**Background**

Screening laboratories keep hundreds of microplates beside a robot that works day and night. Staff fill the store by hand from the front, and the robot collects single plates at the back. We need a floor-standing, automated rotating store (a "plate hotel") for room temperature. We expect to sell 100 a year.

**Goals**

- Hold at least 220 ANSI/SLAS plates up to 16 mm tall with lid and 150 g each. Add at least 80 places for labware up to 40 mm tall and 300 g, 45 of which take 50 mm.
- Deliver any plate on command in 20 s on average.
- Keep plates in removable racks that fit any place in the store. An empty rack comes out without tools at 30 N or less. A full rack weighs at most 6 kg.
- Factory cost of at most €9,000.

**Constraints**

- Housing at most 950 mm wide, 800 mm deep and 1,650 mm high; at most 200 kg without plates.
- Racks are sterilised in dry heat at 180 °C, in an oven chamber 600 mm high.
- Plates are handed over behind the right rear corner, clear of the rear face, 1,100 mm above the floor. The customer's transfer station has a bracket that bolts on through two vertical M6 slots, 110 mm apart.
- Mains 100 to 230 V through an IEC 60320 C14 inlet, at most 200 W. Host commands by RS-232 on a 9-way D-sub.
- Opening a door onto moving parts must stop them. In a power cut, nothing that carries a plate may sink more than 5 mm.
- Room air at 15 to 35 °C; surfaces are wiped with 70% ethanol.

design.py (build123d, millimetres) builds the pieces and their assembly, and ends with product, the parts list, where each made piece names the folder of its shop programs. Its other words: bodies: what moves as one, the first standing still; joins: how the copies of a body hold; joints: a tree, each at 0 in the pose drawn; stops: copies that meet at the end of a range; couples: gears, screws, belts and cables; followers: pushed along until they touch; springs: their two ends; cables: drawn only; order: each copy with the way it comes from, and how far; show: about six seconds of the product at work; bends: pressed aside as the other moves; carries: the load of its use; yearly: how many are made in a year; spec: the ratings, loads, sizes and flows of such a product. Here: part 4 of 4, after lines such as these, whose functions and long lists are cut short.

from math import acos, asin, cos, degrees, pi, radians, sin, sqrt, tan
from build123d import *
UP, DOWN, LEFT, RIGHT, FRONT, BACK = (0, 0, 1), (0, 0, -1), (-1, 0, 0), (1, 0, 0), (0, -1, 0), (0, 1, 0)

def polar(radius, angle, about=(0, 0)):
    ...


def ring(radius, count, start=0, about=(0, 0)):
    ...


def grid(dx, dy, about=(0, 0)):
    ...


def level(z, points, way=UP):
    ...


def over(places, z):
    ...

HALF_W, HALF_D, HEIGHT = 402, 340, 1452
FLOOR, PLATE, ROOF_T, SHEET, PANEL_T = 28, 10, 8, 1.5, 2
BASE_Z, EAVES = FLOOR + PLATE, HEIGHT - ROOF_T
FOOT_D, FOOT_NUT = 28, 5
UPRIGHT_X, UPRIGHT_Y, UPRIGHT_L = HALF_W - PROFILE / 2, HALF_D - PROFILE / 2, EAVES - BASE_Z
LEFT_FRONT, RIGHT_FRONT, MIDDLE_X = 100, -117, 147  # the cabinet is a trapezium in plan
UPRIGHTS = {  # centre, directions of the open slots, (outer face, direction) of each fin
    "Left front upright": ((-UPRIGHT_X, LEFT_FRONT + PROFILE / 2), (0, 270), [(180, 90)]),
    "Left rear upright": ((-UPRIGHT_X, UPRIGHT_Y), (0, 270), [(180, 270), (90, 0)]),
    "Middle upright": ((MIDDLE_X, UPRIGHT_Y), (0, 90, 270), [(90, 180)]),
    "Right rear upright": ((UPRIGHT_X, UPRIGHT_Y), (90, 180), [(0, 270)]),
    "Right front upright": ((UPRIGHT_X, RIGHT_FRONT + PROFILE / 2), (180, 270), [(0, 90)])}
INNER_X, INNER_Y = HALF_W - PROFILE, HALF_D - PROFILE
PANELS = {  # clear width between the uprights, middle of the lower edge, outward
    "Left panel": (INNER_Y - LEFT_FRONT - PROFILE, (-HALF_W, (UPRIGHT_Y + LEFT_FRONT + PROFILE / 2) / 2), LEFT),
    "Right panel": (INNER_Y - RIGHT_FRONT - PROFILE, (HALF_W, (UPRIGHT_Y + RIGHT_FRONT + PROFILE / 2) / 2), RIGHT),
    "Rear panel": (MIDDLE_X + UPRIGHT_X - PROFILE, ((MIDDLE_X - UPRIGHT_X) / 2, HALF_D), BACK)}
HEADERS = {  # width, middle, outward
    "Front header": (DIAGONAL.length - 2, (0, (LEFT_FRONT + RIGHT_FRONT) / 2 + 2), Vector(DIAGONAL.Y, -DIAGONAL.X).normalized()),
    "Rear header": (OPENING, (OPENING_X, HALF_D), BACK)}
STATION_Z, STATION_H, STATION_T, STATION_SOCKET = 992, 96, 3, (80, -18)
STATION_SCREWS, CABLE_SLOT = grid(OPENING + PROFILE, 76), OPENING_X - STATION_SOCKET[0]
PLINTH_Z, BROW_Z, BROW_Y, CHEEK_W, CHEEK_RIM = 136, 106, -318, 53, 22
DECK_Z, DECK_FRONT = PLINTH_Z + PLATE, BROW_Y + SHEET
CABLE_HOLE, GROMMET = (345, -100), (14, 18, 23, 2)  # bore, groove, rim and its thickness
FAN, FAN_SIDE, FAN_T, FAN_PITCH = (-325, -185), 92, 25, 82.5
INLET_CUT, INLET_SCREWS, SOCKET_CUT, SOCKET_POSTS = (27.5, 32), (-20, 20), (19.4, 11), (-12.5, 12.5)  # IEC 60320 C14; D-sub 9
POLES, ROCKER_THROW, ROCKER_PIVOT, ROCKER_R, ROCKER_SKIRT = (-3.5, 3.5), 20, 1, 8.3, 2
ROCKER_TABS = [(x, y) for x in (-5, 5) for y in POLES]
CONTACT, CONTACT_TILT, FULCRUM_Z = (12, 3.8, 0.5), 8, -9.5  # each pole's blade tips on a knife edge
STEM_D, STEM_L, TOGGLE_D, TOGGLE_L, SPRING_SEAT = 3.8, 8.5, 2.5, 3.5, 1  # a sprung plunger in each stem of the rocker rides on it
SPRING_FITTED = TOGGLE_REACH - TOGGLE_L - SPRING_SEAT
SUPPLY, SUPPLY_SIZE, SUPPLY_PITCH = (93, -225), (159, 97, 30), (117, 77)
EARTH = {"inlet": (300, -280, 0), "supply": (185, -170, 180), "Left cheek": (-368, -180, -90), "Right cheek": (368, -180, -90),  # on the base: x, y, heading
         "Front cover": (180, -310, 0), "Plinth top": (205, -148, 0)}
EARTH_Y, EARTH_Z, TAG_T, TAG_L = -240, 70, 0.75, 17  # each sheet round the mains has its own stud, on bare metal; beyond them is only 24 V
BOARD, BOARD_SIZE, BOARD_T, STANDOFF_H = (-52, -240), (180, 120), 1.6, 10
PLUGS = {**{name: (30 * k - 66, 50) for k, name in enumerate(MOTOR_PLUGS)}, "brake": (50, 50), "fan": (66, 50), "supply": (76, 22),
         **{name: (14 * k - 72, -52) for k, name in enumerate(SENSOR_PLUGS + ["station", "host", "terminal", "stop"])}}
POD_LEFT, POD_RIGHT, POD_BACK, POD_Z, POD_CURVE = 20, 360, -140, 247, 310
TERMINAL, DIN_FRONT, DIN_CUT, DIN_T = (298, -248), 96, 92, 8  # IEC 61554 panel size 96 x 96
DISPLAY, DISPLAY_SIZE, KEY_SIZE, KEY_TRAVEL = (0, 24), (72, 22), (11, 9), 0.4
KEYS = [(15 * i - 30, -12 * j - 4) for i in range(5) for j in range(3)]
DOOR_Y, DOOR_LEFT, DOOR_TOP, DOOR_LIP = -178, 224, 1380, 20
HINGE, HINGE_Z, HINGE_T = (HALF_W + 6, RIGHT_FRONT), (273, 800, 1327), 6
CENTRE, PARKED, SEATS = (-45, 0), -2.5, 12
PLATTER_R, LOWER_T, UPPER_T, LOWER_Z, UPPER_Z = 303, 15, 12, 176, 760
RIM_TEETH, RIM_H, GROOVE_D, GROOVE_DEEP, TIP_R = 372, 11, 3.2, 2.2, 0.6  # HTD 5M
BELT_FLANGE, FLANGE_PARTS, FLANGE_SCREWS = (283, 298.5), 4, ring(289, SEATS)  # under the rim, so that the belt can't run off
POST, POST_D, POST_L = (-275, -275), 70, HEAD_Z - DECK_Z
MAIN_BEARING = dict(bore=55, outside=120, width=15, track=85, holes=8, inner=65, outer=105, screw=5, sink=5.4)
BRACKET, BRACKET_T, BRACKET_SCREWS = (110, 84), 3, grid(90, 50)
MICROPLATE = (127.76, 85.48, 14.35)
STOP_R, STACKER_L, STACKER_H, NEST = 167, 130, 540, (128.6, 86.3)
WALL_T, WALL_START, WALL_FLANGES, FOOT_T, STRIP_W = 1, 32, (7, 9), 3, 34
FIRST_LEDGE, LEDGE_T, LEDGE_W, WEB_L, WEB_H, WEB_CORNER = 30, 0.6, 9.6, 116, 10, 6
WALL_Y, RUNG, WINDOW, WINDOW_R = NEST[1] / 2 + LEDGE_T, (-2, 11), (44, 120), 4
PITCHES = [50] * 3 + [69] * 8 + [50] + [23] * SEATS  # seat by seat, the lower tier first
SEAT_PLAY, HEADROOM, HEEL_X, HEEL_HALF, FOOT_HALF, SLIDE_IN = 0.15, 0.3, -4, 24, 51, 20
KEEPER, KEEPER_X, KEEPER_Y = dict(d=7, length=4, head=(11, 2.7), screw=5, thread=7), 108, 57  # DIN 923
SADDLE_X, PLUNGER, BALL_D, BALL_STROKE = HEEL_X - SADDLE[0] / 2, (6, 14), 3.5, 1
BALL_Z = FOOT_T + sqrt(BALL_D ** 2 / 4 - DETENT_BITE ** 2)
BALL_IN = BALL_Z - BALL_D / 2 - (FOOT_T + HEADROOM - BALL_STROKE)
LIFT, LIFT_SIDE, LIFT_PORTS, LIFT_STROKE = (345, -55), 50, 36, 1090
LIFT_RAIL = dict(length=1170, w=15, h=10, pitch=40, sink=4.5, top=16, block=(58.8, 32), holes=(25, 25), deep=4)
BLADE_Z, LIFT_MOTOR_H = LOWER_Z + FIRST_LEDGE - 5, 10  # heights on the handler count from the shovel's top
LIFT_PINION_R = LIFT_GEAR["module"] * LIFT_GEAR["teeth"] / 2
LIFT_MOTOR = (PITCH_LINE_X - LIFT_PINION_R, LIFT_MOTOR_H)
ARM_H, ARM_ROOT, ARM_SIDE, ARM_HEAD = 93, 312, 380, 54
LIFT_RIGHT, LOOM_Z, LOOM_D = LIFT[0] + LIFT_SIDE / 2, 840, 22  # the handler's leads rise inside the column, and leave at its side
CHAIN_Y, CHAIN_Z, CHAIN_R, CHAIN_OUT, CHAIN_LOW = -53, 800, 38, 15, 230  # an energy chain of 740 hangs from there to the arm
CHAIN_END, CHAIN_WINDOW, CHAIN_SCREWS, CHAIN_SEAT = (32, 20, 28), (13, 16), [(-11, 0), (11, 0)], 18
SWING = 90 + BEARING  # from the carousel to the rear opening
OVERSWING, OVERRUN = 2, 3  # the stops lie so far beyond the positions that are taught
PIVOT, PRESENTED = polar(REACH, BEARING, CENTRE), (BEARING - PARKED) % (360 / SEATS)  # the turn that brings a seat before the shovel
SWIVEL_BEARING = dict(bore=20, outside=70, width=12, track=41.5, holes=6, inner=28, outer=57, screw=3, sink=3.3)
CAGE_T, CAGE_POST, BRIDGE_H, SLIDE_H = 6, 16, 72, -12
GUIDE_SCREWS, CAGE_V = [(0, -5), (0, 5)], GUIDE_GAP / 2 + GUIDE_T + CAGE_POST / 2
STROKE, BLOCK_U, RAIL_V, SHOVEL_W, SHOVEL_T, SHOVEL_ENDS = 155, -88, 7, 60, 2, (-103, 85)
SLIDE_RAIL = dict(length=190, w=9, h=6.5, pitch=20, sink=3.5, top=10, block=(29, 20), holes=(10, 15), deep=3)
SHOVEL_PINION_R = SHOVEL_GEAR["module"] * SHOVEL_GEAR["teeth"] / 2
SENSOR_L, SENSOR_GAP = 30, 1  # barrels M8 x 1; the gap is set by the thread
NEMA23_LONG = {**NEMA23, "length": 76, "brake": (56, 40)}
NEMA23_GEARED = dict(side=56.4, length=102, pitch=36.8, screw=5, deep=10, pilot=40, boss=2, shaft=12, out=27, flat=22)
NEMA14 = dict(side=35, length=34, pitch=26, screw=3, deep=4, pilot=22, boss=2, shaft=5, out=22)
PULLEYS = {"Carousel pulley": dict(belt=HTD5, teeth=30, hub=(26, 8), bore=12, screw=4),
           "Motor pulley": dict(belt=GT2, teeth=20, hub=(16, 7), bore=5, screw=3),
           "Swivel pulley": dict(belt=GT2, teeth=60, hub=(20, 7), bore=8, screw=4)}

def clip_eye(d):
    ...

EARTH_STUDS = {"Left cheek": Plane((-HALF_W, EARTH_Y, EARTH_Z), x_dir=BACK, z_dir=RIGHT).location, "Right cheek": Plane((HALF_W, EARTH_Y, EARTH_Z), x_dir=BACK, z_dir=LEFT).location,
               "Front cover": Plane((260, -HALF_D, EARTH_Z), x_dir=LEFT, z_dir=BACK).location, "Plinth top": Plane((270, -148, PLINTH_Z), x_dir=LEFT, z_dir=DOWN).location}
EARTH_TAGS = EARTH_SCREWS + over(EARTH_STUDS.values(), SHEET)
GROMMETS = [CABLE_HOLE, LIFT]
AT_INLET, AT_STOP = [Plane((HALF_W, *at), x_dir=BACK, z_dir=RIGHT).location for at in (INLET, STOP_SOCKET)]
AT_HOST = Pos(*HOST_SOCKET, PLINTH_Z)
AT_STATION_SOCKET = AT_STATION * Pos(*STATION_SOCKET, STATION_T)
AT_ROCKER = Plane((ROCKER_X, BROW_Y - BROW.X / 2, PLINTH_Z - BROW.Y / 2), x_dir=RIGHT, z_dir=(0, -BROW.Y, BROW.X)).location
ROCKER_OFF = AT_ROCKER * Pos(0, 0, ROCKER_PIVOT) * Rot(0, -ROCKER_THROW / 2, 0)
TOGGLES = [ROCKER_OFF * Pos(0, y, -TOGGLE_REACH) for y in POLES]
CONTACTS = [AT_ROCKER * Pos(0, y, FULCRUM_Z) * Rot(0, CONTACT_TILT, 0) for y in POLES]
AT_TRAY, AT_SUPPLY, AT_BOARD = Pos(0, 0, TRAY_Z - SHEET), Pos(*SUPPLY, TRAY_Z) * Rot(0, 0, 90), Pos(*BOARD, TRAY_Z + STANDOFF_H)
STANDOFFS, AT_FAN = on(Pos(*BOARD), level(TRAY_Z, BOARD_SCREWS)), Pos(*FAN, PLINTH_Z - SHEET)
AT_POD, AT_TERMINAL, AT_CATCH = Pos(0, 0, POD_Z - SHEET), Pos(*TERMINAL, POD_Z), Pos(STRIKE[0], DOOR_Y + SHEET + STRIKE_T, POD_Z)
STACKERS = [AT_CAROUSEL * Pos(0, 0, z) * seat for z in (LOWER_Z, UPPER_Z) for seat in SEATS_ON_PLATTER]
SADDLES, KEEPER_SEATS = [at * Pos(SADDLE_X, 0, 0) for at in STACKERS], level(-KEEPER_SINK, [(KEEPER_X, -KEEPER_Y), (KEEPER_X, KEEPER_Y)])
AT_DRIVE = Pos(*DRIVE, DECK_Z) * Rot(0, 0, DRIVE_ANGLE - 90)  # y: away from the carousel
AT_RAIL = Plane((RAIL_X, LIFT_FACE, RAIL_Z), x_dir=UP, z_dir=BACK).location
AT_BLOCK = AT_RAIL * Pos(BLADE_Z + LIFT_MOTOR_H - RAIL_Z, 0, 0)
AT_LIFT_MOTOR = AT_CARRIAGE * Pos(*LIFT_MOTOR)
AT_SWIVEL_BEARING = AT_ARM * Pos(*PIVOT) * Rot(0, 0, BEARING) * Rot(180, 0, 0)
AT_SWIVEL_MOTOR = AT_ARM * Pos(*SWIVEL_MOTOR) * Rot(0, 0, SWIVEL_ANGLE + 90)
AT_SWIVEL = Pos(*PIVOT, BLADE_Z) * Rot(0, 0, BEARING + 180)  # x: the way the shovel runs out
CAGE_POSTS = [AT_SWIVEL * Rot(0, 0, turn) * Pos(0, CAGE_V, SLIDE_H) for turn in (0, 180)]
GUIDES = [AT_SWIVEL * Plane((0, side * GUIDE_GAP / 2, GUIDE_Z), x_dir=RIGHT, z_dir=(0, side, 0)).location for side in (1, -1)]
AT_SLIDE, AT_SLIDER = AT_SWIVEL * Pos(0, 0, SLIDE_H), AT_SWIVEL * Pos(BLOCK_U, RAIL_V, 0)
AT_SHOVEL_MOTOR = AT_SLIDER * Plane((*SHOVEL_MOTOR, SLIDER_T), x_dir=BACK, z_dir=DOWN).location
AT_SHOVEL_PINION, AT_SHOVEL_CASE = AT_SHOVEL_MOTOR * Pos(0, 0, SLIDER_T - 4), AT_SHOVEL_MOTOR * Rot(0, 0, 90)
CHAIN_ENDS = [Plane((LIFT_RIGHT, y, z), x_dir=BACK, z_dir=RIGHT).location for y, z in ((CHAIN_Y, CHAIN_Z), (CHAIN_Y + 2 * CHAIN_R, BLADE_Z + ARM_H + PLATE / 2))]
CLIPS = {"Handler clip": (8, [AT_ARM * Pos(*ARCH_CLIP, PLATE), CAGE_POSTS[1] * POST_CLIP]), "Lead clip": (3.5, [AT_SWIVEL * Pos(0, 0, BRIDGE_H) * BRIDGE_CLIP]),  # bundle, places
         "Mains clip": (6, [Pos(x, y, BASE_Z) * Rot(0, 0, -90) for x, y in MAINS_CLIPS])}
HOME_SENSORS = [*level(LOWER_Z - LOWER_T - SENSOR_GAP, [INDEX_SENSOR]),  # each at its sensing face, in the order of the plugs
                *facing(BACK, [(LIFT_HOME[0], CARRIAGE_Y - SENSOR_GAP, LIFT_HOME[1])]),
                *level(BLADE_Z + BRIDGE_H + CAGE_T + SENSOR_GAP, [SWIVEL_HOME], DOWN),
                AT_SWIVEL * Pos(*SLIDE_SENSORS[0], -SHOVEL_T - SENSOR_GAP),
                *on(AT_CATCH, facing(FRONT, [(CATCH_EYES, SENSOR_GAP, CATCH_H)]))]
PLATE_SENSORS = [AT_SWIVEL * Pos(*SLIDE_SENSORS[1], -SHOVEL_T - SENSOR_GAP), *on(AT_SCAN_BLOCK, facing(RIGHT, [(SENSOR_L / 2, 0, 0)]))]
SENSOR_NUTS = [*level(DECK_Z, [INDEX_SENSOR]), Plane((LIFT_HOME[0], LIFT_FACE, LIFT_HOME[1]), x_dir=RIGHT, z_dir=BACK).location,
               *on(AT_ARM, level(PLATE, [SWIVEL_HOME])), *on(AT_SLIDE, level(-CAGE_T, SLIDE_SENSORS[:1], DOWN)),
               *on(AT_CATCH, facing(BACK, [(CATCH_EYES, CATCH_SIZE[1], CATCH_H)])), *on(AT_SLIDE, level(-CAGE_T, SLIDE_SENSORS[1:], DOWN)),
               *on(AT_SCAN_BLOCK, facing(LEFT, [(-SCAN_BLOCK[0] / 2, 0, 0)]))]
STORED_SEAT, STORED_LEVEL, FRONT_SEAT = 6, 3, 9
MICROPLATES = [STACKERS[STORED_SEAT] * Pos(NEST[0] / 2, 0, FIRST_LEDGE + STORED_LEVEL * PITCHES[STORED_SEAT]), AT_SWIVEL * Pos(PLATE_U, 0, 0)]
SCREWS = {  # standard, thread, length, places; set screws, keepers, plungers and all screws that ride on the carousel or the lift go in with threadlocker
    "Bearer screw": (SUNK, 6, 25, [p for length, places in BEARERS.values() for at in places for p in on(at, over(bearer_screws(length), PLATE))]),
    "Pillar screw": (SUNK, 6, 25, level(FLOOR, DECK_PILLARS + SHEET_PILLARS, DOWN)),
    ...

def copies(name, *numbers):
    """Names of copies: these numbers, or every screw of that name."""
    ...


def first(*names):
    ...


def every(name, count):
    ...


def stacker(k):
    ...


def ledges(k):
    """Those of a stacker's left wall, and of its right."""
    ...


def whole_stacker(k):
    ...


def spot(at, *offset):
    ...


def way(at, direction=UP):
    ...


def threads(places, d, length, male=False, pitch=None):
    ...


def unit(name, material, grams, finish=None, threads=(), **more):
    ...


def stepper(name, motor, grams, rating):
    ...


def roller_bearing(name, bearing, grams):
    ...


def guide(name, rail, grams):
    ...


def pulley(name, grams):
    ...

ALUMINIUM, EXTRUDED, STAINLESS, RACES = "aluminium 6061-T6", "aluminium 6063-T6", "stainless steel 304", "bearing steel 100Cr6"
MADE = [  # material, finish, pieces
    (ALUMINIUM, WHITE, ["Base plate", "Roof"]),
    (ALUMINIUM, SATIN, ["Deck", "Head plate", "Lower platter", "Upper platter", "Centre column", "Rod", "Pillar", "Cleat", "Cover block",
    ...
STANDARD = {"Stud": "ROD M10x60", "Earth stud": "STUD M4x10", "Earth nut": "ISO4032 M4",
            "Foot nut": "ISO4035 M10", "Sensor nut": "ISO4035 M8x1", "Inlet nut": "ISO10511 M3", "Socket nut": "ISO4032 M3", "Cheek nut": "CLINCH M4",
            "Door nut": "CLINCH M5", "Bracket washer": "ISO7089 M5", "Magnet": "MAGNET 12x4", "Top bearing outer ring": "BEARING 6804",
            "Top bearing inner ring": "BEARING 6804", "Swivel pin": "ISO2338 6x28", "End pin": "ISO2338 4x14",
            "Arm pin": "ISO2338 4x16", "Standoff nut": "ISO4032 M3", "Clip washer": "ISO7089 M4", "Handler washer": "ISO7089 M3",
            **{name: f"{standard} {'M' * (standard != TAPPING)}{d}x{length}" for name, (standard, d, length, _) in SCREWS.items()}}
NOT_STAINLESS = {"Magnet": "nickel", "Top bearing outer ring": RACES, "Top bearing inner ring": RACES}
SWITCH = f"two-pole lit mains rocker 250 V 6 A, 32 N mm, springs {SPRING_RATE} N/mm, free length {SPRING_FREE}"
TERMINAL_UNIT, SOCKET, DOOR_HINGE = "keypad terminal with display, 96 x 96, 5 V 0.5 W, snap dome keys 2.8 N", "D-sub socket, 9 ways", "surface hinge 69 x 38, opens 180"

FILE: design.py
BALL_PLUNGER, BARREL = "ball plunger M6 x 14, slot, stainless, 7 to 14 N", threads([Pos()], 8, SENSOR_L, male=True, pitch=1)
UNITS = {
    # The full carousel's 7.7 kg m2 come to 17 times the rotor's; its current holds the motor to 3.2 N m, or 135 N in the belt
    **stepper("Carousel motor", NEMA23_GEARED, 1400, "stepper motor NEMA 23 with 10:1 planetary gearbox, 24 V 14 W, 3.2 N m"),
    **stepper("Lift motor", NEMA23_LONG, 1500, "stepper motor NEMA 23 with spring brake, 24 V 21 W, 1.9 N m"),  # the brake holds 2 N m
    **stepper("Swivel motor", NEMA14, 170, "stepper motor NEMA 14, 24 V 9 W, 0.18 N m"),
    **stepper("Shovel motor", NEMA14, 170, "stepper motor NEMA 14, 24 V 9 W, 0.18 N m"),
    **roller_bearing("Main bearing", MAIN_BEARING, 1000), **roller_bearing("Swivel bearing", SWIVEL_BEARING, 290),
    **guide("Lift", LIFT_RAIL, (1240, 92)), **guide("Slide", SLIDE_RAIL, (70, 16)),
    **pulley("Carousel pulley", 65), **pulley("Motor pulley", 6), **pulley("Swivel pulley", 32),
    "Carousel belt": unit("toothed belt HTD 1945-5M-9", "rubber", 70, "black rubber", flexible=True),
    "Swivel belt": unit("toothed belt GT2 400 x 6", "TPU", 3, "#b9893a plastic", flexible=True),
    "Foot": unit("levelling foot 28, M10 stem", STAINLESS, 75, threads=threads([Pos(0, 0, FLOOR + 22)], 10, FOOT_NUT + 24, male=True)),
    "Standoff": unit("male-female spacer M3 x 10", "brass C360", 2, "nickel", threads([Pos()], 3, 6, male=True) + threads([Pos(0, 0, STANDOFF_H)], 3, 6)),
    "Slot nut": unit("sliding nut for slot 8, M5", "mild steel S235", 8, "zinc steel", threads([Pos(0, 0, 1.6)], 5, 5.8)),
    "Buffer": unit("rubber bump stop 15 x 15, M4 stud", "rubber", 5, "black rubber", threads([Pos()], 4, 10, male=True)),
    "Grommet": unit("rubber grommet for a 18 mm hole, 18 x 14, 1.5 mm panel", "rubber", 1.6, "black rubber", flexible=True),
    "Edge strip": unit("self-adhesive edge strip for 1.5 mm sheet", "rubber", 2, "black rubber"),
    **{name: unit(f"nylon P-clip {d} mm, 10 wide, M4, black", "PA6", 1, "black plastic", flexible=True) for name, (d, _) in CLIPS.items()},
    "Keeper": unit("slotted shoulder screw M5 x 4, DIN 923, A2", STAINLESS, 4, threads=threads([Pos()], KEEPER["screw"], KEEPER["thread"], male=True)),
    "Plunger": unit(BALL_PLUNGER, STAINLESS, 2.4, threads=threads([Pos()], *PLUNGER, male=True)), "Plunger ball": unit(BALL_PLUNGER, "stainless steel 420", 0.2),
    "Chain end": unit("end bracket with strain relief, of an energy chain 22 x 15, R38, 740 long", "PA6-GF30", 15, "black plastic"),
    "Earth washer": unit("spring lock washer M4, DIN 127 B, 4.1 x 7.6 x 0.9", "spring steel", 0.2, "zinc steel"),
    "Earth tag": unit("crimp ring tag M4", "copper", 1, "tin"),
    "Hinge": unit(DOOR_HINGE, "zinc", 55, "black paint"), "Hinge leaf": unit(DOOR_HINGE, "zinc", 25, "black paint"),
    "Proximity sensor": unit("inductive proximity sensor M8 x 1, PNP, range 2 on all metals, 24 V 0.2 W", STAINLESS, 12, threads=BARREL),
    "Plate sensor": unit("optical sensor M8 x 1 with background suppression, PNP, range 30, 24 V 0.3 W", STAINLESS, 12, threads=BARREL),
    "Power supply": unit("enclosed power supply 100-230 V to 24 V 150 W", "aluminium 5052-H32", 480, threads=threads(level(0, grid(*SUPPLY_PITCH), DOWN), 3, 3)),
    "Fan": unit("axial fan 92 x 25, 24 V 3 W", "PBT-GF30 V0", 90, "black plastic"),
    "Mains inlet": unit("mains inlet C14 with fuse T2A, 250 V", "PA6 V0", 18, "black plastic"),
    "Mains switch": unit(SWITCH, "PA6 V0", 5, "black plastic"), "Rocker": unit(SWITCH, "PC", 1, "#0f6b4a plastic"),
    "Rocker plunger": unit(SWITCH, "PA6 V0", 0.03, "white plastic"), "Contact blade": unit(SWITCH, "brass C260", 0.2, "silver"),
    "Rocker spring": unit(SWITCH, "spring steel", 0.03),

    "Serial socket": unit(SOCKET, "steel DC01", 7, "nickel", threads(level(0, [(x, 0) for x in SOCKET_POSTS]), 3, 8, male=True)),
    "Socket insert": unit(SOCKET, "PBT-GF30 V0", 1, "black plastic"),
    "Stop socket": unit("panel socket M12, 4 contacts, mounting thread M16 x 1.5", "brass C360", 20, "nickel", threads([Pos()], 16, 14, male=True, pitch=1.5)),
    "Stop socket nut": unit("flat nut M16 x 1.5 for a panel socket", "brass C360", 3, "nickel", threads([Pos(0, 0, 3)], 16, 3, pitch=1.5)),
    "Terminal": unit(TERMINAL_UNIT, "ABS V0", 140, "#c9cacb plastic"), "Display": unit(TERMINAL_UNIT, "PC", 10, "#3d5a45 plastic"),
    "Terminal key": unit(TERMINAL_UNIT, "ABS V0", 1, "#c9cacb plastic"),
    "Key dome": unit(TERMINAL_UNIT, "stainless spring steel 301", 0.03, "stainless steel", flexible=True),
    "Microplate": unit("microplate, 96 wells, ANSI/SLAS", "PS", 65, "white plastic", prop=True)}

FRONT_FOOT, FRONT_BALL = stacker(FRONT_SEAT)[0], f"Plunger ball-{FRONT_SEAT + 1}"
BODIES = {
    "frame": [],
    "carousel": [*first("Main bearing inner ring", "Top bearing inner ring", "Lower platter", "Upper platter", "Centre column", "Stud", "Top shaft", "Centre screw"),
                 *every("Rod", 3), *every("Belt flange", FLANGE_PARTS), *every("Saddle", 2 * SEATS), *every("Plunger", 2 * SEATS), *every("Keeper", 4 * SEATS),
                 *[c for name in ("Saddle", "Flange", "Platter", "Lower rod", "Upper rod") for c in copies(f"{name} screw")],
                 *[copy for k in range(2 * SEATS) if k != FRONT_SEAT for copy in (*whole_stacker(k), f"Plunger ball-{k + 1}")]],
    "stacker": whole_stacker(FRONT_SEAT), "catch": [FRONT_BALL], "stored plate": ["Microplate-1"],
    "carousel drive": [*first("Carousel motor shaft", "Carousel pulley"), *copies("Set screw M4", 1, 4)],
    "carriage": [*first("Lift block", "Carriage", "Lift motor", "Arm", "Swivel bearing outer ring", "Swivel motor", "Swivel belt"), "Proximity sensor-3", "Sensor nut-3",
                 "Chain end-2", *copies("Chain screw", 3, 4), *first("Handler clip", "Clip washer", "Clip screw"), *every("Arm pin", 2), *every("Handler washer", 8),
                 *[c for name in ("Carriage", "Lift motor", "Arm", "Swivel bearing", "Swivel motor") for c in copies(f"{name} screw")]],
    "lift drive": [*first("Lift motor shaft", "Lift pinion"), "Set screw M4-2"],
    "swivel drive": [*first("Swivel motor shaft", "Motor pulley"), *copies("Set screw M3", 1, 3)],
    "swivel": [*first("Swivel bearing inner ring", "Spindle", "Swivel pulley", "Bridge", "Swivel pin", "Slide plate", "Slide rail", "Shovel rack"), *copies("Set screw M4", 3, 5),
               "Handler clip-2", "Lead clip-1", *copies("Clip washer", 2, 3), *copies("Clip screw", 2, 3), "Sensor block-1", *every("Plate guide", 2),
               *every("Cage post", 2), *every("End pin", 2), *every("Plate sensor", 2), "Proximity sensor-4", *copies("Sensor nut", 4, 6, 7),
               *[c for name in ("Spindle", "Bridge", "Guide", "Sensor block", "Slide plate", "Slide rail", "Shovel rack") for c in copies(f"{name} screw")]],
    "shovel": [*first("Slide block", "Shovel", "Slider", "Shovel motor"), "Microplate-2", *every("Lip pin", 4), *copies("Slider screw"), *copies("Shovel motor screw")],
    "shovel drive": [*first("Shovel motor shaft", "Shovel pinion"), "Set screw M3-2"],
    "door": [*first("Door", "Door stile", "Pad", "Strike"), *every("Hinge leaf", 3), *every("Door nut", 3),
             *[c for name in ("Leaf", "Stile", "Pad", "Strike") for c in copies(f"{name} screw")]],
    "rocker": ["Rocker-1", *every("Rocker spring", 2)], "plungers": every("Rocker plunger", 2), "blades": every("Contact blade", 2), "key": ["Terminal key-1"]}
JOINS = [
    *[[upright, end, "weld"] for foot, *uprights, top in map(stacker, range(2 * SEATS)) for upright in uprights for end in (foot, top)],  # TIG, in a jig
    *[[ledge, wall, "weld"] for k in range(2 * SEATS) for wall, row in zip(stacker(k)[1:3], ledges(k)) for ledge in row],
    *[[stacker(k)[0], "Lower platter-1" if k < SEATS else "Upper platter-1", "rests"] for k in range(2 * SEATS) if k != FRONT_SEAT],
    *[[f"Cheek nut-{n}", "Left cheek-1" if n < 3 else "Right cheek-1", "press"] for n in range(1, 5)],
    *[[copy, host, "press"] for host, pressed in (("Door-1", every("Door nut", 3)), ("Shovel-1", every("Lip pin", 4)), ("Slide plate-1", every("End pin", 2)),
                                                  ("Carriage-1", every("Arm pin", 2))) for copy in pressed],
    ["Swivel pin-1", "Bridge-1", "press"], ["Top bearing inner ring-1", "Top shaft-1", "press"],
    ["Magnet-1", "Catch block-1", "glue"], ["Mains switch-1", "Left cheek-1", "snap"], ["Terminal-1", "Pod-1", "snap"],
    *[[copy, "Plinth top-1", "snap"] for copy in every("Grommet", len(GROMMETS))], ["Edge strip-1", "Plinth top-1", "glue"],
    *[[f"Earth stud-{n}", f"{name}-1", "press"] for n, name in enumerate(EARTH_STUDS, 1)],  # self-clinching
    ["Microplate-2", "Shovel-1", "rests"]]

CAROUSEL_RATIO, SWIVEL_RATIO = RIM_TEETH / PULLEYS["Carousel pulley"]["teeth"], PULLEYS["Swivel pulley"]["teeth"] / PULLEYS["Motor pulley"]["teeth"]
LIFT_FEED, SHOVEL_FEED = radians(LIFT_PINION_R), radians(SHOVEL_PINION_R)  # mm a degree
UNNEST, CARRY, STATION_LIFT, SHOVEL_OUT, DRAW = 1.5, 3, 900, STROKE - OVERRUN, 150  # a plate reaches the tips of its stops at 1.5 over the ledges, and is carried at 3
SWIVEL_RANGE = [-SWING - OVERSWING, OVERSWING]
CAROUSEL_AXIS, DOOR_AXIS = [*CENTRE, LOWER_Z], [*HINGE, HINGE_Z[1]]


def joint(name, kind, on, moves, at, axis=UP, **more):
    return {"name": name, "type": kind, "on": on, "moves": moves, "at": list(at), "axis": list(axis), **more}


def motor_joint(name, on, at, axis=UP, **more):
    return joint(f"{name} motor", "hinge", on, f"{name} drive", spot(at), axis, **more)


SHOVEL_AFTER = {"lift motor": STATION_LIFT / LIFT_FEED, "swivel motor": -SWING * SWIVEL_RATIO}  # in a stacker, a plate meets the rear stop at SHOVEL_OUT
JOINTS = [
    motor_joint("carousel", "frame", AT_DRIVE),
    joint("carousel", "hinge", "frame", "carousel", CAROUSEL_AXIS),
    joint("lift", "slide", "frame", "carriage", spot(AT_BLOCK), range=[0, LIFT_STROKE]),
    motor_joint("lift", "carriage", AT_LIFT_MOTOR, BACK, range=[0, LIFT_STROKE / LIFT_FEED], holds_by=first("Lift motor", "Lift motor shaft")),  # only this motor has a brake
    motor_joint("swivel", "carriage", AT_SWIVEL_MOTOR, range=[end * SWIVEL_RATIO for end in SWIVEL_RANGE]),
    joint("swivel", "hinge", "carriage", "swivel", spot(AT_SWIVEL_BEARING), range=SWIVEL_RANGE),
    joint("shovel", "slide", "swivel", "shovel", spot(AT_SLIDER), way(AT_SWIVEL, RIGHT), range=[0, STROKE], after=SHOVEL_AFTER),
    motor_joint("shovel", "shovel", AT_SHOVEL_MOTOR, range=[0, STROKE / SHOVEL_FEED], after=SHOVEL_AFTER),
    # The magnet holds the door shut only; open, it swings free up to the hinges' own stop
    joint("door", "hinge", "frame", "door", DOOR_AXIS, range=[0, 180], holds_by=first("Magnet", "Strike")),
    joint("rocker", "hinge", "frame", "rocker", spot(ROCKER_OFF), way(AT_ROCKER, BACK), range=[0, ROCKER_THROW], holds_by=first("Rocker plunger", "Contact blade")),
    # The plungers tip the blades over as they cross the knife edges. Both poles move alike, and share their joints
    joint("plungers", "slide", "rocker", "plungers", spot(TOGGLES[0]), way(ROCKER_OFF), range=[-0.5, 0.5]),
    joint("blades", "hinge", "frame", "blades", spot(CONTACTS[0]), way(AT_ROCKER, FRONT), range=[0, 2 * CONTACT_TILT]),
    joint("key", "slide", "frame", "key", spot(AT_TERMINAL, *KEYS[0], DIN_T), DOWN, range=[0, KEY_TRAVEL], holds_by="hand"),
    joint("stacker", "slide", "carousel", "stacker", spot(STACKERS[FRONT_SEAT], KEEPER_X, 0, 0), way(STACKERS[FRONT_SEAT], RIGHT), range=[0, DRAW],
          comes_out=True, holds_by=[FRONT_BALL, FRONT_FOOT]),
    joint("catch", "slide", "carousel", "catch", spot(SADDLES[FRONT_SEAT], 0, 0, BALL_Z), range=[-BALL_IN, BALL_STROKE - BALL_IN]),
    # A plate is lifted over the stops of its ledges, and then drawn out along the radius
    joint("stored plate", "slide", "carousel", "stored plate", spot(MICROPLATES[0]), range=[0, UNNEST], lifts_off=True)]
STOPS = [("lift", 0, "Carriage-1", "Buffer-1"), ("lift", LIFT_STROKE, "Carriage-1", "Buffer-2"), *[("swivel", end, "Swivel pin-1", "Arm-1") for end in SWIVEL_RANGE],
         ("shovel", 0, "Slide block-1", "End pin-1"), ("shovel", STROKE, "Slide block-1", "End pin-2"), ("door", 0, "Strike-1", "Catch block-1"),
         *[("rocker", end, "Rocker-1", "Mains switch-1") for end in (0, ROCKER_THROW)], *[("blades", end, "Contact blade-1", "Mains switch-1") for end in (0, 2 * CONTACT_TILT)],
         *[("key", end, "Terminal key-1", "Terminal-1") for end in (0, KEY_TRAVEL)], ("stacker", 0, FRONT_FOOT, f"Saddle-{FRONT_SEAT + 1}"),
         ("stored plate", 0, "Microplate-1", ledges(STORED_SEAT)[0][STORED_LEVEL])]
COUPLES = [
    {"follows": "carousel", "drive": "carousel motor", "between": first("Lower platter", "Carousel pulley"), "belt": "Carousel belt-1", "ratio": 1 / CAROUSEL_RATIO},
    {"follows": "lift", "drive": "lift motor", "ratio": LIFT_FEED, "between": first("Lift rack", "Lift pinion")},
    {"follows": "swivel", "drive": "swivel motor", "between": first("Swivel pulley", "Motor pulley"), "belt": "Swivel belt-1", "ratio": 1 / SWIVEL_RATIO},
    {"follows": "shovel", "drive": "shovel motor", "ratio": SHOVEL_FEED, "between": first("Shovel rack", "Shovel pinion")}]


def put(names, direction=UP, travel=100, **more):
    return {"put": [names] if isinstance(names, str) else names, "from": list(direction), "travel": travel, **more}


def screw_in(name, *numbers, past=15, **more):
    """A step for each way that these screws go in."""
    ways = {}
    for copy in copies(name, *numbers):
        ways.setdefault(tuple(way(SCREWS[name][3][int(copy.split("-")[1]) - 1])), []).append(copy)
    return [put(names, direction, SCREWS[name][2] + past, **more) for direction, names in ways.items()]


def group(name, steps, direction=UP, travel=200):
    return [{"group": name, "steps": steps}, put(f"@{name}", direction, travel)]


def fit_rail(name, at, shift):
    """The block is pushed along for the screws that it covers."""
    count = len(SCREWS[f"{name} rail screw"][3])
    return [put(first(f"{name} rail", f"{name} block"), way(at)), *screw_in(f"{name} rail screw", *range(4, count + 1)),
            *screw_in(f"{name} rail screw", 1, 2, 3, aside={f"{name} block-1": way(at, (shift, 0, 0))})]


def fit_motor(name, at):
    return put(first(f"{name} motor", f"{name} motor shaft"), way(at, DOWN))


def fit_geared_motor(name, at, plate, grub, past=15):
    """The pinion goes on first, and through the plate's bore."""
    return [fit_motor(name, at), put(f"{name} pinion-1", way(at), 30), *screw_in(grub, 2), put(plate, way(at)), *screw_in(f"{name} motor screw", past=past)]


def fit_clips(clips, direction, *numbers):
    return [put(clips, direction, 30), put(copies("Clip washer", *numbers), direction, 15), *screw_in("Clip screw", *numbers)]


def fit_sensor(copy, nut):
    return [put(copy, way(SENSOR_NUTS[nut - 1]), 45), put(f"Sensor nut-{nut}", way(SENSOR_NUTS[nut - 1]), 25)]


def fit_socket(n, at):
    return [put([f"Serial socket-{n}", f"Socket insert-{n}"], way(at), 30), put(copies("Socket nut", 2 * n - 1, 2 * n), way(at, DOWN), 15)]


def fit_earth(sheet):
    n, inward = list(EARTH_STUDS).index(sheet) + 1, Vector(way(EARTH_STUDS[sheet]))
    return [put(f"Earth stud-{n}", -inward, 15), *[put(copy, inward, 15) for copy in (f"Earth tag-{n + len(EARTH)}", f"Earth washer-{n + len(EARTH)}", f"Earth nut-{n}")]]


def fit_cheek(name, n):
    return [put(f"{name}-1"), put(copies("Cheek nut", 2 * n - 1, 2 * n), travel=20), *fit_earth(name)]


def fit_stacker(k):
    (foot, *walls, strip, top), steps = stacker(k), []
    for wall, row, out in zip(walls, ledges(k), (FRONT, BACK)):
        steps += group(wall, [put(wall), put(row, -Vector(way(STACKERS[k], out)), 15)], way(STACKERS[k], out), 60)
    return [{"group": f"stacker {k + 1}", "steps": [put(foot), *steps, put(strip, way(STACKERS[k], LEFT)), put(top)]},
            {"put": [f"@stacker {k + 1}"], "path": [way(STACKERS[k], (SLIDE_IN, 0, 0)), [0, 0, STACKER_H + 60]]},
            put([f"Plunger-{k + 1}", f"Plunger ball-{k + 1}"], travel=20)]  # set on the seated foot


def fit_seats(tier):
    seats, pairs = range(SEATS * tier + 1, SEATS * (tier + 1) + 1), range(2 * SEATS * tier + 1, 2 * SEATS * (tier + 1) + 1)
    return [put(copies("Saddle", *seats)), *screw_in("Saddle screw", *pairs), put(copies("Keeper", *pairs), travel=30)]


def fit_post(n):
    return group(f"post {n}", [put(f"Cage post-{n}"), put(f"Plate guide-{n}", way(GUIDES[n - 1], DOWN), 20), *screw_in("Guide screw", 2 * n - 1, 2 * n)], DOWN)


def fit_chain_end(n):
    return [put(f"Chain end-{n}", RIGHT, 30), *screw_in("Chain screw", 2 * n - 1, 2 * n)]


ORDER = [
    put("Base plate-1"),
    *[step for n in range(1, 5) for step in group(f"foot {n}", [put(f"Foot-{n}"), put(f"Foot nut-{n}")], DOWN, 50)],
    put(every("Side bearer", 2) + every("Cross bearer", 2)), *screw_in("Bearer screw"),
    put(every("Pillar", 9)), *screw_in("Pillar screw"), put(every("Cover block", 2)), *screw_in("Cover block screw"),
    put(every("Earth tag", len(EARTH))), put(every("Earth washer", len(EARTH))), *screw_in("Earth screw"), *fit_clips(every("Mains clip", 3), UP, 4, 5, 6),
    *group("left cheek", [*fit_cheek("Left cheek", 1), put(["Mains switch-1", *BODIES["rocker"], *BODIES["plungers"], *BODIES["blades"]], way(AT_ROCKER), 40)], LEFT),
    *group("right cheek", [*fit_cheek("Right cheek", 2), put("Mains inlet-1", RIGHT), *screw_in("Inlet screw"),
                           put(every("Inlet nut", 2), LEFT, 15), *fit_socket(1, AT_HOST),
                           put("Stop socket-1", RIGHT, 30), put("Stop socket nut-1", LEFT, 30)], RIGHT),
    *screw_in("Cheek screw"), put(first(*UPRIGHTS), travel=UPRIGHT_L), *screw_in("Upright screw"),  # the last screws from below, while the base is still light
    *group("plinth top", [put("Plinth top-1"), *fit_earth("Plinth top"), put(every("Grommet", len(GROMMETS)), travel=10), put("Edge strip-1", DOWN),
                          put("Fan-1", DOWN), *screw_in("Fan screw")], travel=UPRIGHT_L), *screw_in("Plinth screw"),
    *group("deck", [put("Deck-1"), put("Post-1"), *screw_in("Post screw", 1), put("Lift column-1"), *screw_in("Column foot screw"),
                    *fit_rail("Lift", AT_RAIL, 200), put("Lift rack-1", BACK), *screw_in("Lift rack screw"), put("Buffer-1", travel=30),
                    *fit_chain_end(1),
                    put(first("Main bearing outer ring", "Main bearing inner ring")), *screw_in("Main bearing screw"),
                    *fit_sensor("Proximity sensor-1", 1), *fit_sensor("Proximity sensor-2", 2)], travel=UPRIGHT_L),
    *screw_in("Deck screw"),
    *group("lower platter", [put("Lower platter-1"), *fit_seats(0), put(["Centre column-1", *every("Rod", 3)]), *screw_in("Centre screw"), *screw_in("Lower rod screw"),
                             put("Stud-1"), put(every("Belt flange", FLANGE_PARTS), DOWN), *screw_in("Flange screw")], travel=POST_L),
    *screw_in("Platter screw"),
    *group("carousel drive", [put("Motor bracket-1"), fit_motor("Carousel", AT_DRIVE), *screw_in("Carousel motor screw"), put("Carousel pulley-1", travel=30), *screw_in("Set screw M4", 1, 4)]),
    put(every("Bracket washer", len(BRACKET_SCREWS)), travel=20), *screw_in("Bracket screw"),
    {"put": ["Carousel belt-1"], "in_place": "wound"},  # both belts are endless: slipped over their wheels, and tightened by the motor's slots
    *[step for k in range(SEATS) for step in fit_stacker(k)], {"put": ["Microplate-1"], "path": [[0, 0, CARRY], way(MICROPLATES[0], (200, 0, 0))]},
    *group("upper platter", [put("Upper platter-1"), *fit_seats(1)], travel=POST_L), *screw_in("Upper rod screw"),
    *group("top shaft", [put("Top shaft-1"), put(first("Top bearing outer ring", "Top bearing inner ring"), travel=20)]),
    *[step for k in range(SEATS, 2 * SEATS) for step in fit_stacker(k)],
    *group("carriage", [*fit_geared_motor("Lift", AT_LIFT_MOTOR, "Carriage-1", "Set screw M4", past=120), put(every("Arm pin", 2), travel=20)], BACK),
    put(every("Handler washer", 4), BACK, 15), *screw_in("Carriage screw"),
    *group("handler", [
        put("Arm-1"), put(first("Swivel bearing outer ring", "Swivel bearing inner ring"), DOWN), *screw_in("Swivel bearing screw"), put("Spindle-1", DOWN),
        *group("cage", [put("Bridge-1"), put("Swivel pin-1"), *fit_clips("Lead clip-1", UP, 3), *fit_post(1), *fit_post(2), *screw_in("Bridge screw"),
                        *fit_clips("Handler clip-2", way(CAGE_POSTS[1], BACK), 2)], DOWN), *screw_in("Spindle screw"),
        put("Swivel pulley-1"), *screw_in("Set screw M4", 3, 5), fit_motor("Swivel", AT_SWIVEL_MOTOR), put(every("Handler washer", 8)[4:], travel=15),
        *screw_in("Swivel motor screw"), put("Motor pulley-1", travel=30), *screw_in("Set screw M3", 1, 3),
        *fit_chain_end(2), *fit_clips("Handler clip-1", UP, 1),
        {"put": ["Swivel belt-1"], "in_place": "wound"}, *fit_sensor("Proximity sensor-3", 3),
        *group("slide", [put("Slide plate-1"), *fit_rail("Slide", AT_SLIDE, 100), put(every("End pin", 2)), put("Shovel rack-1"), *screw_in("Shovel rack screw"),
                         *fit_sensor("Proximity sensor-4", 4), *fit_sensor("Plate sensor-1", 6),
                         *group("sensor block", [put("Sensor block-1"), *fit_sensor("Plate sensor-2", 7)], DOWN, 40), *screw_in("Sensor block screw"),
                         *group("shovel", [put("Shovel-1"), put(every("Lip pin", 4))]),
                         *group("slider", fit_geared_motor("Shovel", AT_SHOVEL_MOTOR, "Slider-1", "Set screw M3")), *screw_in("Slider screw")], DOWN),
        *screw_in("Slide plate screw"), {"put": ["Microplate-2"], "path": [[0, 0, 5], way(AT_SWIVEL, (160, 0, 0))]}], travel=POST_L),
    *screw_in("Arm screw"),
    *group("head", [put("Head plate-1"), put("Buffer-2", DOWN)]),
    *screw_in("Post screw", 2), *screw_in("Column head screw"),
    put(every("Slot nut", 4), travel=HEIGHT - STATION_Z + STATION_H),
    *group("station plate", [put("Station plate-1"), *fit_socket(2, AT_STATION_SOCKET)], BACK), *screw_in("Station screw"),
    *group("roof", [put("Roof-1"), put(every("Cleat", 4), DOWN), *screw_in("Cleat screw"),
                    *[put(f"{name}-1", outward) for name, (_, _, outward) in HEADERS.items()], *screw_in("Header screw")]), *screw_in("Roof screw"),
    *[put(f"{name}-1", outward) for name, (_, _, outward) in PANELS.items()], *screw_in("Panel screw"),
    *group("tray", [put("Tray-1"), put("Power supply-1"), *screw_in("Supply screw"), put(every("Standoff", len(STANDOFFS))), put(every("Standoff nut", len(STANDOFFS)), DOWN, 15),
                    put("Controller board-1"), *screw_in("Board screw")], FRONT, 220),
    *group("front cover", [put("Front cover-1"), *fit_earth("Front cover")], FRONT), *screw_in("Cover screw"),
    *group("pod", [put("Pod-1"), put(first("Terminal", "Display", "Terminal key", "Key dome")), put("Catch block-1"), *screw_in("Catch screw"), put("Magnet-1", FRONT, 10),
                   *fit_sensor("Proximity sensor-5", 5)], FRONT, 250), *screw_in("Pod screw"),
    {"group": "door", "steps": [put("Door-1"), put(every("Door nut", 3), LEFT, 20), put("Door stile-1", BACK), *screw_in("Stile screw"), put("Strike-1", BACK), *screw_in("Strike screw"),
                                put("Pad-1", FRONT), *screw_in("Pad screw"), *[put([f"Hinge-{n}", f"Hinge leaf-{n}"], RIGHT) for n in (1, 2, 3)], *screw_in("Leaf screw")]},
    {"put": ["@door"], "path": [[0, 0, 5], [0, -25, 0], [250, 0, 0]]}, *screw_in("Hinge screw")]


def stop(at, offset=(0, 0, 0), direction=UP, body="frame"):
    return [body, spot(at, *offset), way(at, direction)]


def via(point, direction, body="frame"):
    return [body, list(point), list(direction)]


def cable(d, colour, *through):
    return {"d": d, "finish": f"{colour} rubber", "through": list(through)}


def plug(name, dx=0):
    """Up from the board's plug, and along under the plinth top; the slack that lets the tray draw out is left off."""
    x, y, z = spot(AT_BOARD, PLUGS[name][0] + dx, PLUGS[name][1], BOARD_T + 6)
    return [via((x, y, z), UP), via((x + 25, y, DUCT_Z), RIGHT)]


def outlet(at, motor, body):
    return stop(at, (0, -motor["side"] / 2 - 4, 6 - motor["length"]), BACK, body)


def tail(at, body="frame"):
    return stop(at, (0, 0, -SENSOR_L - 3), UP, body)


def riser(name, dx, dy, hole=CABLE_HOLE):
    """From a plug up out of the plinth."""
    x, y = hole[0] + dx, hole[1] + dy
    return [*plug(name), TRUNK, via((x - 40, y - 35, DUCT_Z), (1, 0.5, 0)), via((x, y, PLINTH_Z - 5), UP), via((x, y, DECK_Z + 15), UP)]


def eye(name, n, direction, dx=0, dy=0, body="frame"):
    d, places = CLIPS[name]
    x, y, z = clip_eye(d)
    return via(spot(places[n - 1], x + dx, y, z + dy), direction, body)


def chain(dx=0, dy=0):
    """From end to end of the energy chain."""
    x, down, up = LIFT_RIGHT + CHAIN_OUT + dx, CHAIN_Y + dy, CHAIN_Y + 2 * CHAIN_R - dy
    return [via((x, down, CHAIN_Z - CHAIN_END[1] / 2), DOWN), via((x, down, CHAIN_LOW), DOWN), via((x, CHAIN_Y + CHAIN_R, CHAIN_LOW - CHAIN_R + dy), BACK),
            via((x, up, CHAIN_LOW), UP), stop(CHAIN_ENDS[1], (-dy, -CHAIN_END[1] / 2, CHAIN_OUT + dx), BACK, "carriage")]


def loom(name, dx, dy):
    """Up inside the lift column, out at its side, and through the chain to the arm."""
    x, y = LIFT[0] + dx, LIFT[1] + dy
    return [*riser(name, dx, dy, LIFT), via((x, y, LOOM_Z - 22), UP), via((LIFT_RIGHT - 4, y, LOOM_Z - dx), RIGHT),
            stop(CHAIN_ENDS[0], (dy, CHAIN_END[1] / 2 + 6, CHAIN_OUT - dx), FRONT), *chain(-dx, dy), stop(CHAIN_ENDS[1], (-dy, CHAIN_END[1] / 2 + 2, CHAIN_OUT - dx), BACK, "carriage")]


def arch(name, k):
    """On from the arm, over the swivel's axis, and down to the cage."""
    dx, dy = polar(2.3, 90 * k)
    return [*loom(name, *LANES[4 + k]), via((340, 55, BLADE_Z + ARM_H + 36), LEFT, "carriage"), eye("Handler clip", 1, BACK, dx, dy, "carriage"),
            via((PIVOT[0] + dx, PIVOT[1] - 25, BLADE_Z + ARM_H + 46 + dy), (0, 1, 0.5), "carriage"), stop(AT_SWIVEL, (12 + dx, -CAGE_V - 22 - dy, ARM_H + 5), DOWN, "swivel")]


def under_slide(name, k):
    return [*arch(name, k), eye("Handler clip", 2, DOWN, *polar(2.3, 90 * k), "swivel"), stop(AT_SLIDE, (0, -CAGE_V, -34), BACK, "swivel")]


def mains(colour, pole):
    """From the fused inlet, behind the tray, over one pole of the rocker and back to the supply."""
    (near, far), side = [tab for tab in ROCKER_TABS if tab[1] * pole > 0], -1.3 * pole

    def to_rocker(rise):
        return [eye("Mains clip", 2, LEFT, side, rise), via((-205 + side, -150, 47 + rise), FRONT), via((-205 + side, -295, 50 + rise), (-0.5, -1, 0)),
                eye("Mains clip", 3, LEFT, side, rise), via((-345, -316 - side, 79 + 2 * rise), (-1, 0, 0.5))]

    back = [via(point, [-v for v in heading]) for _, point, heading in reversed(to_rocker(1.3))]
    return [cable(2.5, colour, stop(AT_INLET, (7 * pole, 3, -31), DOWN), via((330, -272 - side, 70), LEFT), via((288 + side, -215, 55), BACK),
                  eye("Mains clip", 1, LEFT, side, -1.3), *to_rocker(-1.3), stop(AT_ROCKER, (*far, -20))),
            cable(2.5, colour, stop(AT_ROCKER, (*near, -20), DOWN), *back, via((70, -123 - side, 62), (1, 0, 0.3)), *terminal(4.75 * pole - 23.75))]


def terminal(y):
    """Down onto a terminal of the supply."""
    return [stop(AT_SUPPLY, (TERMINAL_X, y, TERMINAL_Z + rise), DOWN) for rise in (12, 0)]


def earth(n, *onward):
    return cable(2.5, "green", stop(EARTH_TAGS[n], (TAG_L, 0, 2), RIGHT), *onward)


DUCT_Z, TERMINAL_X, TERMINAL_Z = 108, SUPPLY_SIZE[0] / 2 - 8, SUPPLY_SIZE[2] - 12
MOTOR_LEAD = 5  # 4 x 0.34 mm2, for the 2.8 A of carousel and lift
LANES, TRUNK = [(0, 0), *ring(4.6, 8, 225)], via((150, -165, DUCT_Z), RIGHT)
UNDER_ARM = [via((ARM_SIDE + 8, 52, BLADE_Z + ARM_H + 36), BACK, "carriage"), via((ARM_SIDE + 8, 76, BLADE_Z + ARM_H - 5), DOWN, "carriage")]
CABLES = [
    *mains("brown", -1), *mains("blue", 1),
    earth(0, stop(AT_INLET, (0, 7, -30))), earth(1, via((152, -160, 80), (-0.3, 0, 1)), *terminal(-9.5)),
    *[earth(n, stop(EARTH_TAGS[n + len(EARTH_STUDS)], (TAG_L, 0, 2), LEFT)) for n in range(2, len(EARTH))],
    *[cable(2.5, colour, *plug("supply", dx), *terminal(y)) for colour, dx, y in (("red", -2, 19), ("black", 2, 9.5))],
    cable(3, "black", *plug("fan")[:1], via((-100, -160, DUCT_Z), LEFT), stop(AT_FAN, (FAN_SIDE / 2, 25, 3 - FAN_T), LEFT)),
    cable(4, "grey", *plug("host"), TRUNK, via((345, -172, DUCT_Z), (1, -0.3, 0)), stop(AT_HOST, (0, 0, -8))),
    cable(4, "grey", *plug("stop"), TRUNK, via((348, -160, DUCT_Z), RIGHT), stop(AT_STOP, (0, 0, -14))),
    cable(4, "grey", *plug("station"), via((100, -100, DUCT_Z), BACK), via((CABLE_SLOT, 130, DUCT_Z), BACK), via((CABLE_SLOT, INNER_Y - 10, BASE_Z + 15), BACK),
          via((CABLE_SLOT - 15, HALF_D + 3, BASE_Z + 20), LEFT), *[via((MIDDLE_X, HALF_D - 5, z), UP) for z in (PLINTH_Z, STATION_Z - 130)],  # in the upright's slot
          via((MIDDLE_X + 14, HALF_D + 4, STATION_Z - 85), (1, 0, 1)), via((CABLE_SLOT, HALF_D - 18, STATION_Z - 45), UP), stop(AT_STATION_SOCKET, (0, 0, -8))),
    cable(4, "grey", *riser("terminal", 0, -3.5), via((335, -160, 205), FRONT), stop(AT_TERMINAL, (30, 30, -25))),
    cable(3.5, "black", *riser("door", 3, 2), via((330, -110, POD_Z), UP), tail(HOME_SENSORS[4])),
    cable(3.5, "black", *plug("carousel home"), tail(HOME_SENSORS[0])),
    cable(3.5, "black", *riser("lift home", *LANES[8], LIFT), tail(HOME_SENSORS[1])),
    cable(MOTOR_LEAD, "black", *plug("carousel motor"), via((150, -190, DUCT_Z), RIGHT), via((175, -198, 70), DOWN), outlet(AT_DRIVE, NEMA23_GEARED, "frame")),
    cable(CHAIN_WINDOW[1], "black", *chain()),
    cable(MOTOR_LEAD, "black", *loom("lift motor", *LANES[0]), *UNDER_ARM, via((LIFT_MOTOR[0] + 22, 66, BLADE_Z - 42), LEFT, "carriage"), outlet(AT_LIFT_MOTOR, NEMA23_LONG, "carriage")),
    cable(3.5, "black", *loom("brake", *LANES[1]), *UNDER_ARM, stop(AT_LIFT_MOTOR, (NEMA23_LONG["brake"][0] / 2, 0, -NEMA23_LONG["length"] - 15), LEFT, "carriage")),
    cable(3.5, "black", *loom("swivel motor", *LANES[2]), *UNDER_ARM, outlet(AT_SWIVEL_MOTOR, NEMA14, "carriage")),
    cable(3.5, "black", *loom("swivel home", *LANES[3]), via((345, 150, BLADE_Z + ARM_H + 40), (-1, 1, 0), "carriage"), tail(HOME_SENSORS[2], "carriage")),
    cable(3.5, "black", *arch("shovel motor", 0), stop(AT_SWIVEL, (0, -53, BRIDGE_H + CAGE_T + 3), LEFT, "swivel"),
          eye("Lead clip", 1, way(AT_SWIVEL, LEFT), body="swivel"),  # a free loop of 175 hangs behind the bridge, and follows the motor under it between the posts
          stop(AT_SWIVEL, (-42, -28, BRIDGE_H - 3), (0, 1, -0.15), "swivel"), stop(AT_SLIDER, (22, 15, BRIDGE_H - 4), BACK, "shovel"),
          stop(AT_SLIDER, (11, 32, 54), (-0.8, 0, -1), "shovel"), outlet(AT_SHOVEL_CASE, NEMA14, "shovel")),
    cable(3.5, "black", *under_slide("shovel home", 1), tail(HOME_SENSORS[3], "swivel")),
    cable(3.5, "black", *under_slide("shovel plate", 2), tail(PLATE_SENSORS[0], "swivel")),
    cable(3.5, "black", *under_slide("stacker plate", 3), tail(PLATE_SENSORS[1], "swivel"))]


def pose(seconds, carousel=None, lift=None, swivel=None, shovel=None):
    turns = {"carousel": (carousel, CAROUSEL_RATIO), "lift": (lift, 1 / LIFT_FEED), "swivel": (swivel, SWIVEL_RATIO), "shovel": (shovel, 1 / SHOVEL_FEED)}
    return {"move": {f"{name} motor": value * ratio for name, (value, ratio) in turns.items() if value is not None}, "seconds": seconds}


product = {
    "name": "Rotating microplate hotel",
    "yearly": 100,

    "pieces": {**{name: {"folder": name.lower().replace(" ", "_"), "material": material, "finish": finish} for material, finish, names in MADE for name in names},
               **{name: {"bought": sold, "finish": NOT_STAINLESS.get(name, "stainless steel")} for name, sold in STANDARD.items()}, **UNITS},
    "bodies": BODIES, "joins": JOINS, "joints": JOINTS, "couples": COUPLES, "cables": CABLES, "order": ORDER,
    "followers": [{"joint": "catch", "between": [FRONT_BALL, FRONT_FOOT], "toward": -1},
                  {"joint": "plungers", "between": first("Rocker plunger", "Contact blade"), "toward": -1},
                  {"joint": "blades", "between": first("Contact blade", "Rocker plunger"), "toward": 1}],
    "springs": [{"copy": f"Rocker spring-{n}", "from": ["plungers", spot(at)], "to": ["rocker", spot(at, 0, 0, SPRING_FITTED)]} for n, at in enumerate(over(TOGGLES, TOGGLE_L), 1)],
    "bends": [first("Key dome", "Terminal key")],
    "carries": [{"on": [f"{tier} platter-1"], "newtons": 450} for tier in ("Upper", "Lower")],
    "stops": [{"joint": name, "at": at, "between": [a, b]} for name, at, a, b in STOPS],
    "show": [pose(2, carousel=30 + PRESENTED, lift=UPPER_Z + FIRST_LEDGE + 4 * PITCHES[-1] + CARRY - BLADE_Z), pose(0.6, shovel=SHOVEL_OUT), pose(0.6, shovel=0),
             pose(1.2, carousel=55 + PRESENTED, lift=STATION_LIFT),
             pose(1.2, carousel=80 + PRESENTED, swivel=-SWING), pose(0.8, carousel=90 + PRESENTED, shovel=SHOVEL_OUT)],
    "spec": {
        "size": [819, 692, HEIGHT],  # over hinges, screw heads and the station's socket
        "volts": 230, "watts": 150,
        "mates": [["Microplate-1", "SBS plate"], ["Microplate-1", "wells 96"]], "meets": ["ethanol"], "range_c": [15, 35],
        # The carousel takes 3 N m of friction, and 5.4 to reach 40 degrees a second in one second when it is full
        "work": [{"drive": "carousel motor", "by": "motor", "out": "carousel", "travel": 360 / CAROUSEL_RATIO, "newtons": 8400, "rated": 3200},
                 {"drive": "lift motor", "by": "motor", "out": "lift", "travel": LIFT_STROKE, "newtons": 3, "rated": 1900},
                 {"drive": "swivel motor", "by": "motor", "out": "swivel", "travel": SWING + 2 * OVERSWING, "newtons": 100, "rated": 180},
                 {"drive": "shovel motor", "by": "motor", "out": "shovel", "travel": STROKE, "newtons": 5, "rated": 180}],
        "acts": [
            {"act": "switch on", "joint": "rocker", "from": 0, "to": ROCKER_THROW, "grip": "Rocker-1", "at": spot(ROCKER_OFF, 6.5, 0, 2.7), "hold": "Base plate-1",
             "by": [*every("Rocker spring", 2), *[[f"Rocker plunger-{n}", f"Contact blade-{n}"] for n in (1, 2)]],
             "curve": [[0, 0], [0.2, 32], [8.4, 23], [11.6, -1], [19.8, -11], [20, 32]], "source": "worked"},  # N mm: 5 N at the rocker's end
            {"act": "key press", "joint": "key", "from": 0, "to": KEY_TRAVEL, "grip": "Terminal key-1", "at": spot(AT_TERMINAL, *KEYS[0], DIN_T + 0.8), "hold": "Base plate-1",
             "by": ["Key dome-1", "its snap, as the bought keypad is rated"], "curve": [[0, 1.4], [0.05, 2.8], [0.1, 2.3], [0.25, 2.2], [0.36, 1.6], [KEY_TRAVEL, 4]], "source": "worked"},
            {"act": "draw a stacker out", "joint": "stacker", "from": 0, "to": DRAW, "grip": stacker(FRONT_SEAT)[1], "hold": "Base plate-1",
             "at": spot(STACKERS[FRONT_SEAT], STACKER_L - WALL_T / 2, -WALL_Y - 5, 70),
             "by": ["the bought ball plunger's spring, 7 to 14 N", [FRONT_BALL, FRONT_FOOT], [FRONT_FOOT, "Lower platter-1"]],
             "curve": [[0, 0], [0.1, 17], [0.6, 12], [1.3, 7], [8, 7], [10, 3], [DRAW, 3]], "source": "worked"},
            {"act": "lift a plate off its ledges", "joint": "stored plate", "from": 0, "to": UNNEST, "grip": "Microplate-1", "hold": "Base plate-1",
             "at": spot(MICROPLATES[0], MICROPLATE[0] / 2 - 4, 0, 8), "by": [["Microplate-1", row[STORED_LEVEL]] for row in ledges(STORED_SEAT)],
             "curve": [[0, 0.7], [UNNEST, 0.7]], "source": "worked"},
            {"act": "door", "joint": "door", "from": 0, "to": 180, "grip": "Door-1", "hold": "Base plate-1",
             "at": [DOOR_LEFT + SHEET / 2, DOOR_Y + DOOR_LIP, DOOR_TOP - 55],  # it has no handle: fingers hook behind its lip, above the stackers
             "by": ["Magnet-1"], "curve": [[0, 22], [1, 5], [4, 0.5], [180, 0.5]], "source": "worked"}]}}
